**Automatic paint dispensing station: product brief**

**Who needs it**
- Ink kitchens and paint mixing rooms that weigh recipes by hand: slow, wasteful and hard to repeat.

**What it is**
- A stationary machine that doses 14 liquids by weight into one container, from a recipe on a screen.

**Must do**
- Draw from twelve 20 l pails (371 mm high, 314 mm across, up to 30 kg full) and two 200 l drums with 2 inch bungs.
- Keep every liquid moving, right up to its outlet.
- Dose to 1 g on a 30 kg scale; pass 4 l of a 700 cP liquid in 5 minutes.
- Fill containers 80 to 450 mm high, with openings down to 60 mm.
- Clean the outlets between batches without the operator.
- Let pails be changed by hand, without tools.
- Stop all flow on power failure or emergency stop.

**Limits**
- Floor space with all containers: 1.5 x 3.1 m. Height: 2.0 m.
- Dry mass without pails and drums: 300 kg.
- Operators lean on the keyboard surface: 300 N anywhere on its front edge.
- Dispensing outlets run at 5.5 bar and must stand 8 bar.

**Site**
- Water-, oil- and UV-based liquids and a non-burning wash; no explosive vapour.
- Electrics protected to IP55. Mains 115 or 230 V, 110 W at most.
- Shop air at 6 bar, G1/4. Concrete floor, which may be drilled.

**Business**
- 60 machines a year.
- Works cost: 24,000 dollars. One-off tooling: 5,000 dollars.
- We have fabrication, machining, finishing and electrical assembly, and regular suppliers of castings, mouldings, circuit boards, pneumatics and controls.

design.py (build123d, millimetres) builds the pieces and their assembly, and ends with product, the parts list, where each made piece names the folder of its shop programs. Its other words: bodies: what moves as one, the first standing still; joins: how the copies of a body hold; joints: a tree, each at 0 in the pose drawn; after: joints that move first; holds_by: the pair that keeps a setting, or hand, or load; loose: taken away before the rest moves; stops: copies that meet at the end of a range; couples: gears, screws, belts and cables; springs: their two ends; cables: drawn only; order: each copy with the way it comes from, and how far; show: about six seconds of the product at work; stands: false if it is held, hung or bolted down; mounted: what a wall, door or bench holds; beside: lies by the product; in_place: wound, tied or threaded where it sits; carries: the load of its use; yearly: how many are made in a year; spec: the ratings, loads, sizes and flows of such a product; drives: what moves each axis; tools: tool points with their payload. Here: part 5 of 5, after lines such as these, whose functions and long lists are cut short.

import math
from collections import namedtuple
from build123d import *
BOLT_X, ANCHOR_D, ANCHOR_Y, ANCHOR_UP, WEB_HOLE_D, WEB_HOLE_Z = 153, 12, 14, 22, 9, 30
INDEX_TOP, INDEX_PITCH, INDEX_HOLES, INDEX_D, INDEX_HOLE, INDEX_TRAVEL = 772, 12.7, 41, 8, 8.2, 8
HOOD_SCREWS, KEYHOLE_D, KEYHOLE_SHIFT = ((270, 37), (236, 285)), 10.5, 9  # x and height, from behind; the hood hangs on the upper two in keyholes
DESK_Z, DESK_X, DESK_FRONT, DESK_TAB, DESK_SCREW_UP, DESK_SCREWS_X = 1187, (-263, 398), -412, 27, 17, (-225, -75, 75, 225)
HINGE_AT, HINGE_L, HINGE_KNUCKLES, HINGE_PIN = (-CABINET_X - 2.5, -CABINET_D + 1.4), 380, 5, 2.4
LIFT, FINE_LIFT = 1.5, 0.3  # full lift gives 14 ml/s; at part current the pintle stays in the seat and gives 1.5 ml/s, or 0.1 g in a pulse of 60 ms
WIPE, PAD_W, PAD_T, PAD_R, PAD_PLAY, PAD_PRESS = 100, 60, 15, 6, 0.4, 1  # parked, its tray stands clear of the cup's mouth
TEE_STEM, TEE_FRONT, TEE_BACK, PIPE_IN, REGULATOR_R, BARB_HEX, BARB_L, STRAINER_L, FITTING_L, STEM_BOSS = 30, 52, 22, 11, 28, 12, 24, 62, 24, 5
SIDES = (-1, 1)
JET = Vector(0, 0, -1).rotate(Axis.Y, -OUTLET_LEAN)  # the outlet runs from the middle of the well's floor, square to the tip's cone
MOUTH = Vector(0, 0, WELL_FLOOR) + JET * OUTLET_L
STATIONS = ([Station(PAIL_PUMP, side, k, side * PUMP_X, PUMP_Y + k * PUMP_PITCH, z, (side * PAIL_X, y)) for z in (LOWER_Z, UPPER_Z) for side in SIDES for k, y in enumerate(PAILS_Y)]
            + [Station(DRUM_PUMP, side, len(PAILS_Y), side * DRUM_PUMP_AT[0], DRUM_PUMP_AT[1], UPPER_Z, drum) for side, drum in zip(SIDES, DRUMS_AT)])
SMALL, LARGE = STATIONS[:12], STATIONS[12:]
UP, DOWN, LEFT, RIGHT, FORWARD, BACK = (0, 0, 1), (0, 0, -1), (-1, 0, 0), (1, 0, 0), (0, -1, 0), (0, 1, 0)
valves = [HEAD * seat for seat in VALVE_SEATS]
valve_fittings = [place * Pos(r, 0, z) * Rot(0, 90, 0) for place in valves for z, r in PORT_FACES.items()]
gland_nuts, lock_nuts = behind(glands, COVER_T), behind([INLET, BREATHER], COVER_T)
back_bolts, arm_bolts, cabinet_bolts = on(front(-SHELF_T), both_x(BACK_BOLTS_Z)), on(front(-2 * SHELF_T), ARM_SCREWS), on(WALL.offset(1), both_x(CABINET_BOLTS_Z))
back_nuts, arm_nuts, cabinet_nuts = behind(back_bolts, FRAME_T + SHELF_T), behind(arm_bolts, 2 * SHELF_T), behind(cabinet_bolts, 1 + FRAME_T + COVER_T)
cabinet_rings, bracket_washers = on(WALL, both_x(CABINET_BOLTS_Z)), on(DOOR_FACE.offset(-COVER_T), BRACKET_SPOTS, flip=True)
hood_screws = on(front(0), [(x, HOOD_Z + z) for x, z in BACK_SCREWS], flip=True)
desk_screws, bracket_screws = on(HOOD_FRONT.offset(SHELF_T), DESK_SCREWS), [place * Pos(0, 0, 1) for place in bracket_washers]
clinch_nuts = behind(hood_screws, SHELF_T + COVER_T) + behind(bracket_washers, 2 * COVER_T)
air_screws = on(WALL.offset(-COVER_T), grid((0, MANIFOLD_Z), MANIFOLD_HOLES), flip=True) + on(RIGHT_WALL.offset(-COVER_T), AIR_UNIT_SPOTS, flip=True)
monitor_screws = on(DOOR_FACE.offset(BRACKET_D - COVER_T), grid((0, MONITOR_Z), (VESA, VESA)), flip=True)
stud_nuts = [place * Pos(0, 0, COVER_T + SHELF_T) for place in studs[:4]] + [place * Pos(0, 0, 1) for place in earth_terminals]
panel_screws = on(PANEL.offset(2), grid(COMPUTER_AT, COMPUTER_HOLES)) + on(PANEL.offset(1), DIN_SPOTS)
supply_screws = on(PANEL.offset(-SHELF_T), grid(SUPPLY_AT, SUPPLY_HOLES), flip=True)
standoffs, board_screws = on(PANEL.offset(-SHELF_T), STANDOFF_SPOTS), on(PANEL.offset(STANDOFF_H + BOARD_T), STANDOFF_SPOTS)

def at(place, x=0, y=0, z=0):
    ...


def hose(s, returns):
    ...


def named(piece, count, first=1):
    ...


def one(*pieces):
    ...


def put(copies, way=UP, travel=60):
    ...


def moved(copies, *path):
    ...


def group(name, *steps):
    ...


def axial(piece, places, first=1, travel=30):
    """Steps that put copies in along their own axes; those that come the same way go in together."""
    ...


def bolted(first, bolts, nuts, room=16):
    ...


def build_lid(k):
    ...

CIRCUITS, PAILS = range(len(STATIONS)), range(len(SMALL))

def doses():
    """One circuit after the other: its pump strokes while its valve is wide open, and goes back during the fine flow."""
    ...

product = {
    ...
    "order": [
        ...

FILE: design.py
        group("cabinet", put("Cabinet shell-1"), put("Cabinet floor-1", DOWN), put("Cabinet roof-1"), put("Hinge fixed leaf-1", LEFT), put(named("Stud", 7), BACK, 20)),
        put("@cabinet", FORWARD), *axial("Sealing ring", cabinet_rings), *bolted(45, cabinet_bolts, cabinet_nuts),
        group("panel", put("Mounting panel-1"), put(named("Panel clinch nut", 6) + named("Board standoff", 6), BACK, 20), put(one("Power supply", "Computer", "DIN rail"), FORWARD),
              *axial("Board screw", supply_screws), put("Terminal cover-1", FORWARD), *axial("Unit screw", panel_screws),
              put(one("Safety relay", "Terminal block", "Circuit breaker"), RIGHT, 170), put("Controller board-1", FORWARD), *axial("Board screw", board_screws, 5)),
        put("@panel", FORWARD, 220), put(named("Earth ring terminal", 3), FORWARD), *axial("Stud nut", stud_nuts[:7]),
        group("manifold", put("Solenoid manifold-1"), put("Manifold gasket-1", BACK, 30)), moved("@manifold", (0, -34, 0), (0, 0, 8), (0, -200, 0)),
        group("air unit", put("Air service unit-1"), put("Air unit gasket-1", LEFT, 20)), put("@air unit", RIGHT),
        *axial("Air unit screw", air_screws), put(one("Emergency stop body", "Emergency stop head", "Mains inlet"), RIGHT), put("Emergency stop contacts-1", LEFT, 20),
        moved(named("Cable gland", 2), (0, 0, -15), (-10, 0, 0), (0, 0, -35)), put("Breather-1", DOWN), *axial("Gland nut", gland_nuts), *axial("Lock nut", lock_nuts),
        group("hood", put("Hood-1"), put("Hood bar-1", BACK, 100), *axial("Clinch nut", clinch_nuts[:4], 1, 10), *axial("Hood screw", hood_screws[2:], 3)),
        moved("@hood", (KEYHOLE_SHIFT, 0, 0), (0, -420, 0)), *axial("Hood screw", hood_screws[:2]),
        group("desk", put("Keyboard shelf-1"), put("Keyboard shelf floor-1", DOWN, 20)), put("@desk", FORWARD, 220), *axial("Deck screw with thread lock", desk_screws, 13),
        group("monitor", put("Monitor bracket-1"), *axial("Clinch nut", clinch_nuts[4:], 5), put(one("Monitor case", "Monitor screen"), FORWARD), *axial("Unit screw", monitor_screws, 7)),
        group("door", put("Door-1"), put("Hinge door leaf-1", LEFT), put("Stud-8", FORWARD), {"put": ["Door gasket-1"], "in_place": "poured"}, put("Earth ring terminal-4", BACK), put("Stud nut-8", BACK), put("Door gland-1", BACK),
              put("Door gland nut-1", FORWARD), put(one("Latch barrel", "Latch knob", "Upper latch barrel", "Upper latch lever"), FORWARD), put(one("Latch nut", "Upper latch nut"), BACK),
              put(one("Latch cam", "Upper latch cam"), BACK), put("@monitor", FORWARD),
              *axial("Sealing washer", bracket_washers), *axial("Bracket screw with thread lock", bracket_screws)),
        moved("@door", (-12, 0, 0), (0, -80, 0)), put("Hinge pin-1", UP, HINGE_L), put("Keyboard-1", FORWARD, 200),
        put(one("Scale case", "Scale load cell", "Scale pan", "Scale keypad")), put("Cup-1"),

        *[moved(f"{piece}-{k}", (0, 0, ANCHOR_UP), (-side * 45, 0, 0), (0, 100, 0), (side * 300, 0, 0)) for k, side in enumerate(2 * SIDES, 1) for piece in ("Floor anchor", "Anchor washer", "Anchor nut")],
        put(named("Wash can", 2), RIGHT, 300),
        *[step for k in PAILS for step in (build_lid(k), group(f"pail {k + 1}", put([f"Pail-{k + 1}", f"Pail bail-{k + 1}"]), put(f"@lid {k + 1}", UP, 380)), put(f"@pail {k + 1}", (SMALL[k].side, 0, 0), 350))],
        put(named("Drum", 2), BACK, 400),
        *[step for k, tube in enumerate(("Drum dip tube-1", "Drum return tube-1", "Drum dip tube-2", "Drum return tube-2"), 1)
          for step in (group(f"adapter {k}", put(f"Drum adapter-{k}"), put(tube, DOWN), put(f"Drum coupler plug-{k}")), put(f"@adapter {k}", UP, 830))],
        put(named("Drum coupler socket", 4), UP, 30),
        *[{"put": [hose(s, r) for s in STATIONS], "in_place": "threaded"} for r in (0, 1)],  # crimped on the bench; each is screwed in at the pump with its far end free, and then coupled at its container
    ],
    "show": [
        {"move": {"index": INDEX_TRAVEL}, "seconds": 0.2}, {"move": {"shelf": -20 * INDEX_PITCH}, "seconds": 0.8}, {"move": {"shelf": 4 * INDEX_PITCH}, "seconds": 1}, {"move": {"index": 0}, "seconds": 0.2},
        *doses(), {"move": {"cleaner": WIPE}, "seconds": 0.5}, {"move": {"cleaner": 0}, "seconds": 0.5},
        {"move": {"index": INDEX_TRAVEL}, "seconds": 0.2}, {"move": {"shelf": 0}, "seconds": 0.4}, {"move": {"index": 0}, "seconds": 0.2},
    ],
    "spec": {"grams": 270000, "volts": 230, "watts": 110, "ip": 55,
             "mates": [["Monitor bracket-1", "VESA 100"], ["Drum adapter-1", "G2"], ["Air service unit-1", "G1/4"]],
             "loads": [{"in": "Valve body-1", "bar": 8}, {"on": "Keyboard shelf-1", "newtons": 300, "way": DOWN, "at": (DESK_X[1] - 20, DESK_FRONT + 6, DESK_Z)}],  # a lean on the shelf's free corner
             "flows": [{"of": "paint", "bar": 5.5, "in": at(valve_fittings[0], z=FITTING_L - 2), "out": at(valves[0], *(MOUTH - JET * 0.5)), "open": {"valve 1": LIFT}, "shut": {"valve 1": 0}, "bore": 0.5}]},  # bore: five times the strainer's mesh
}
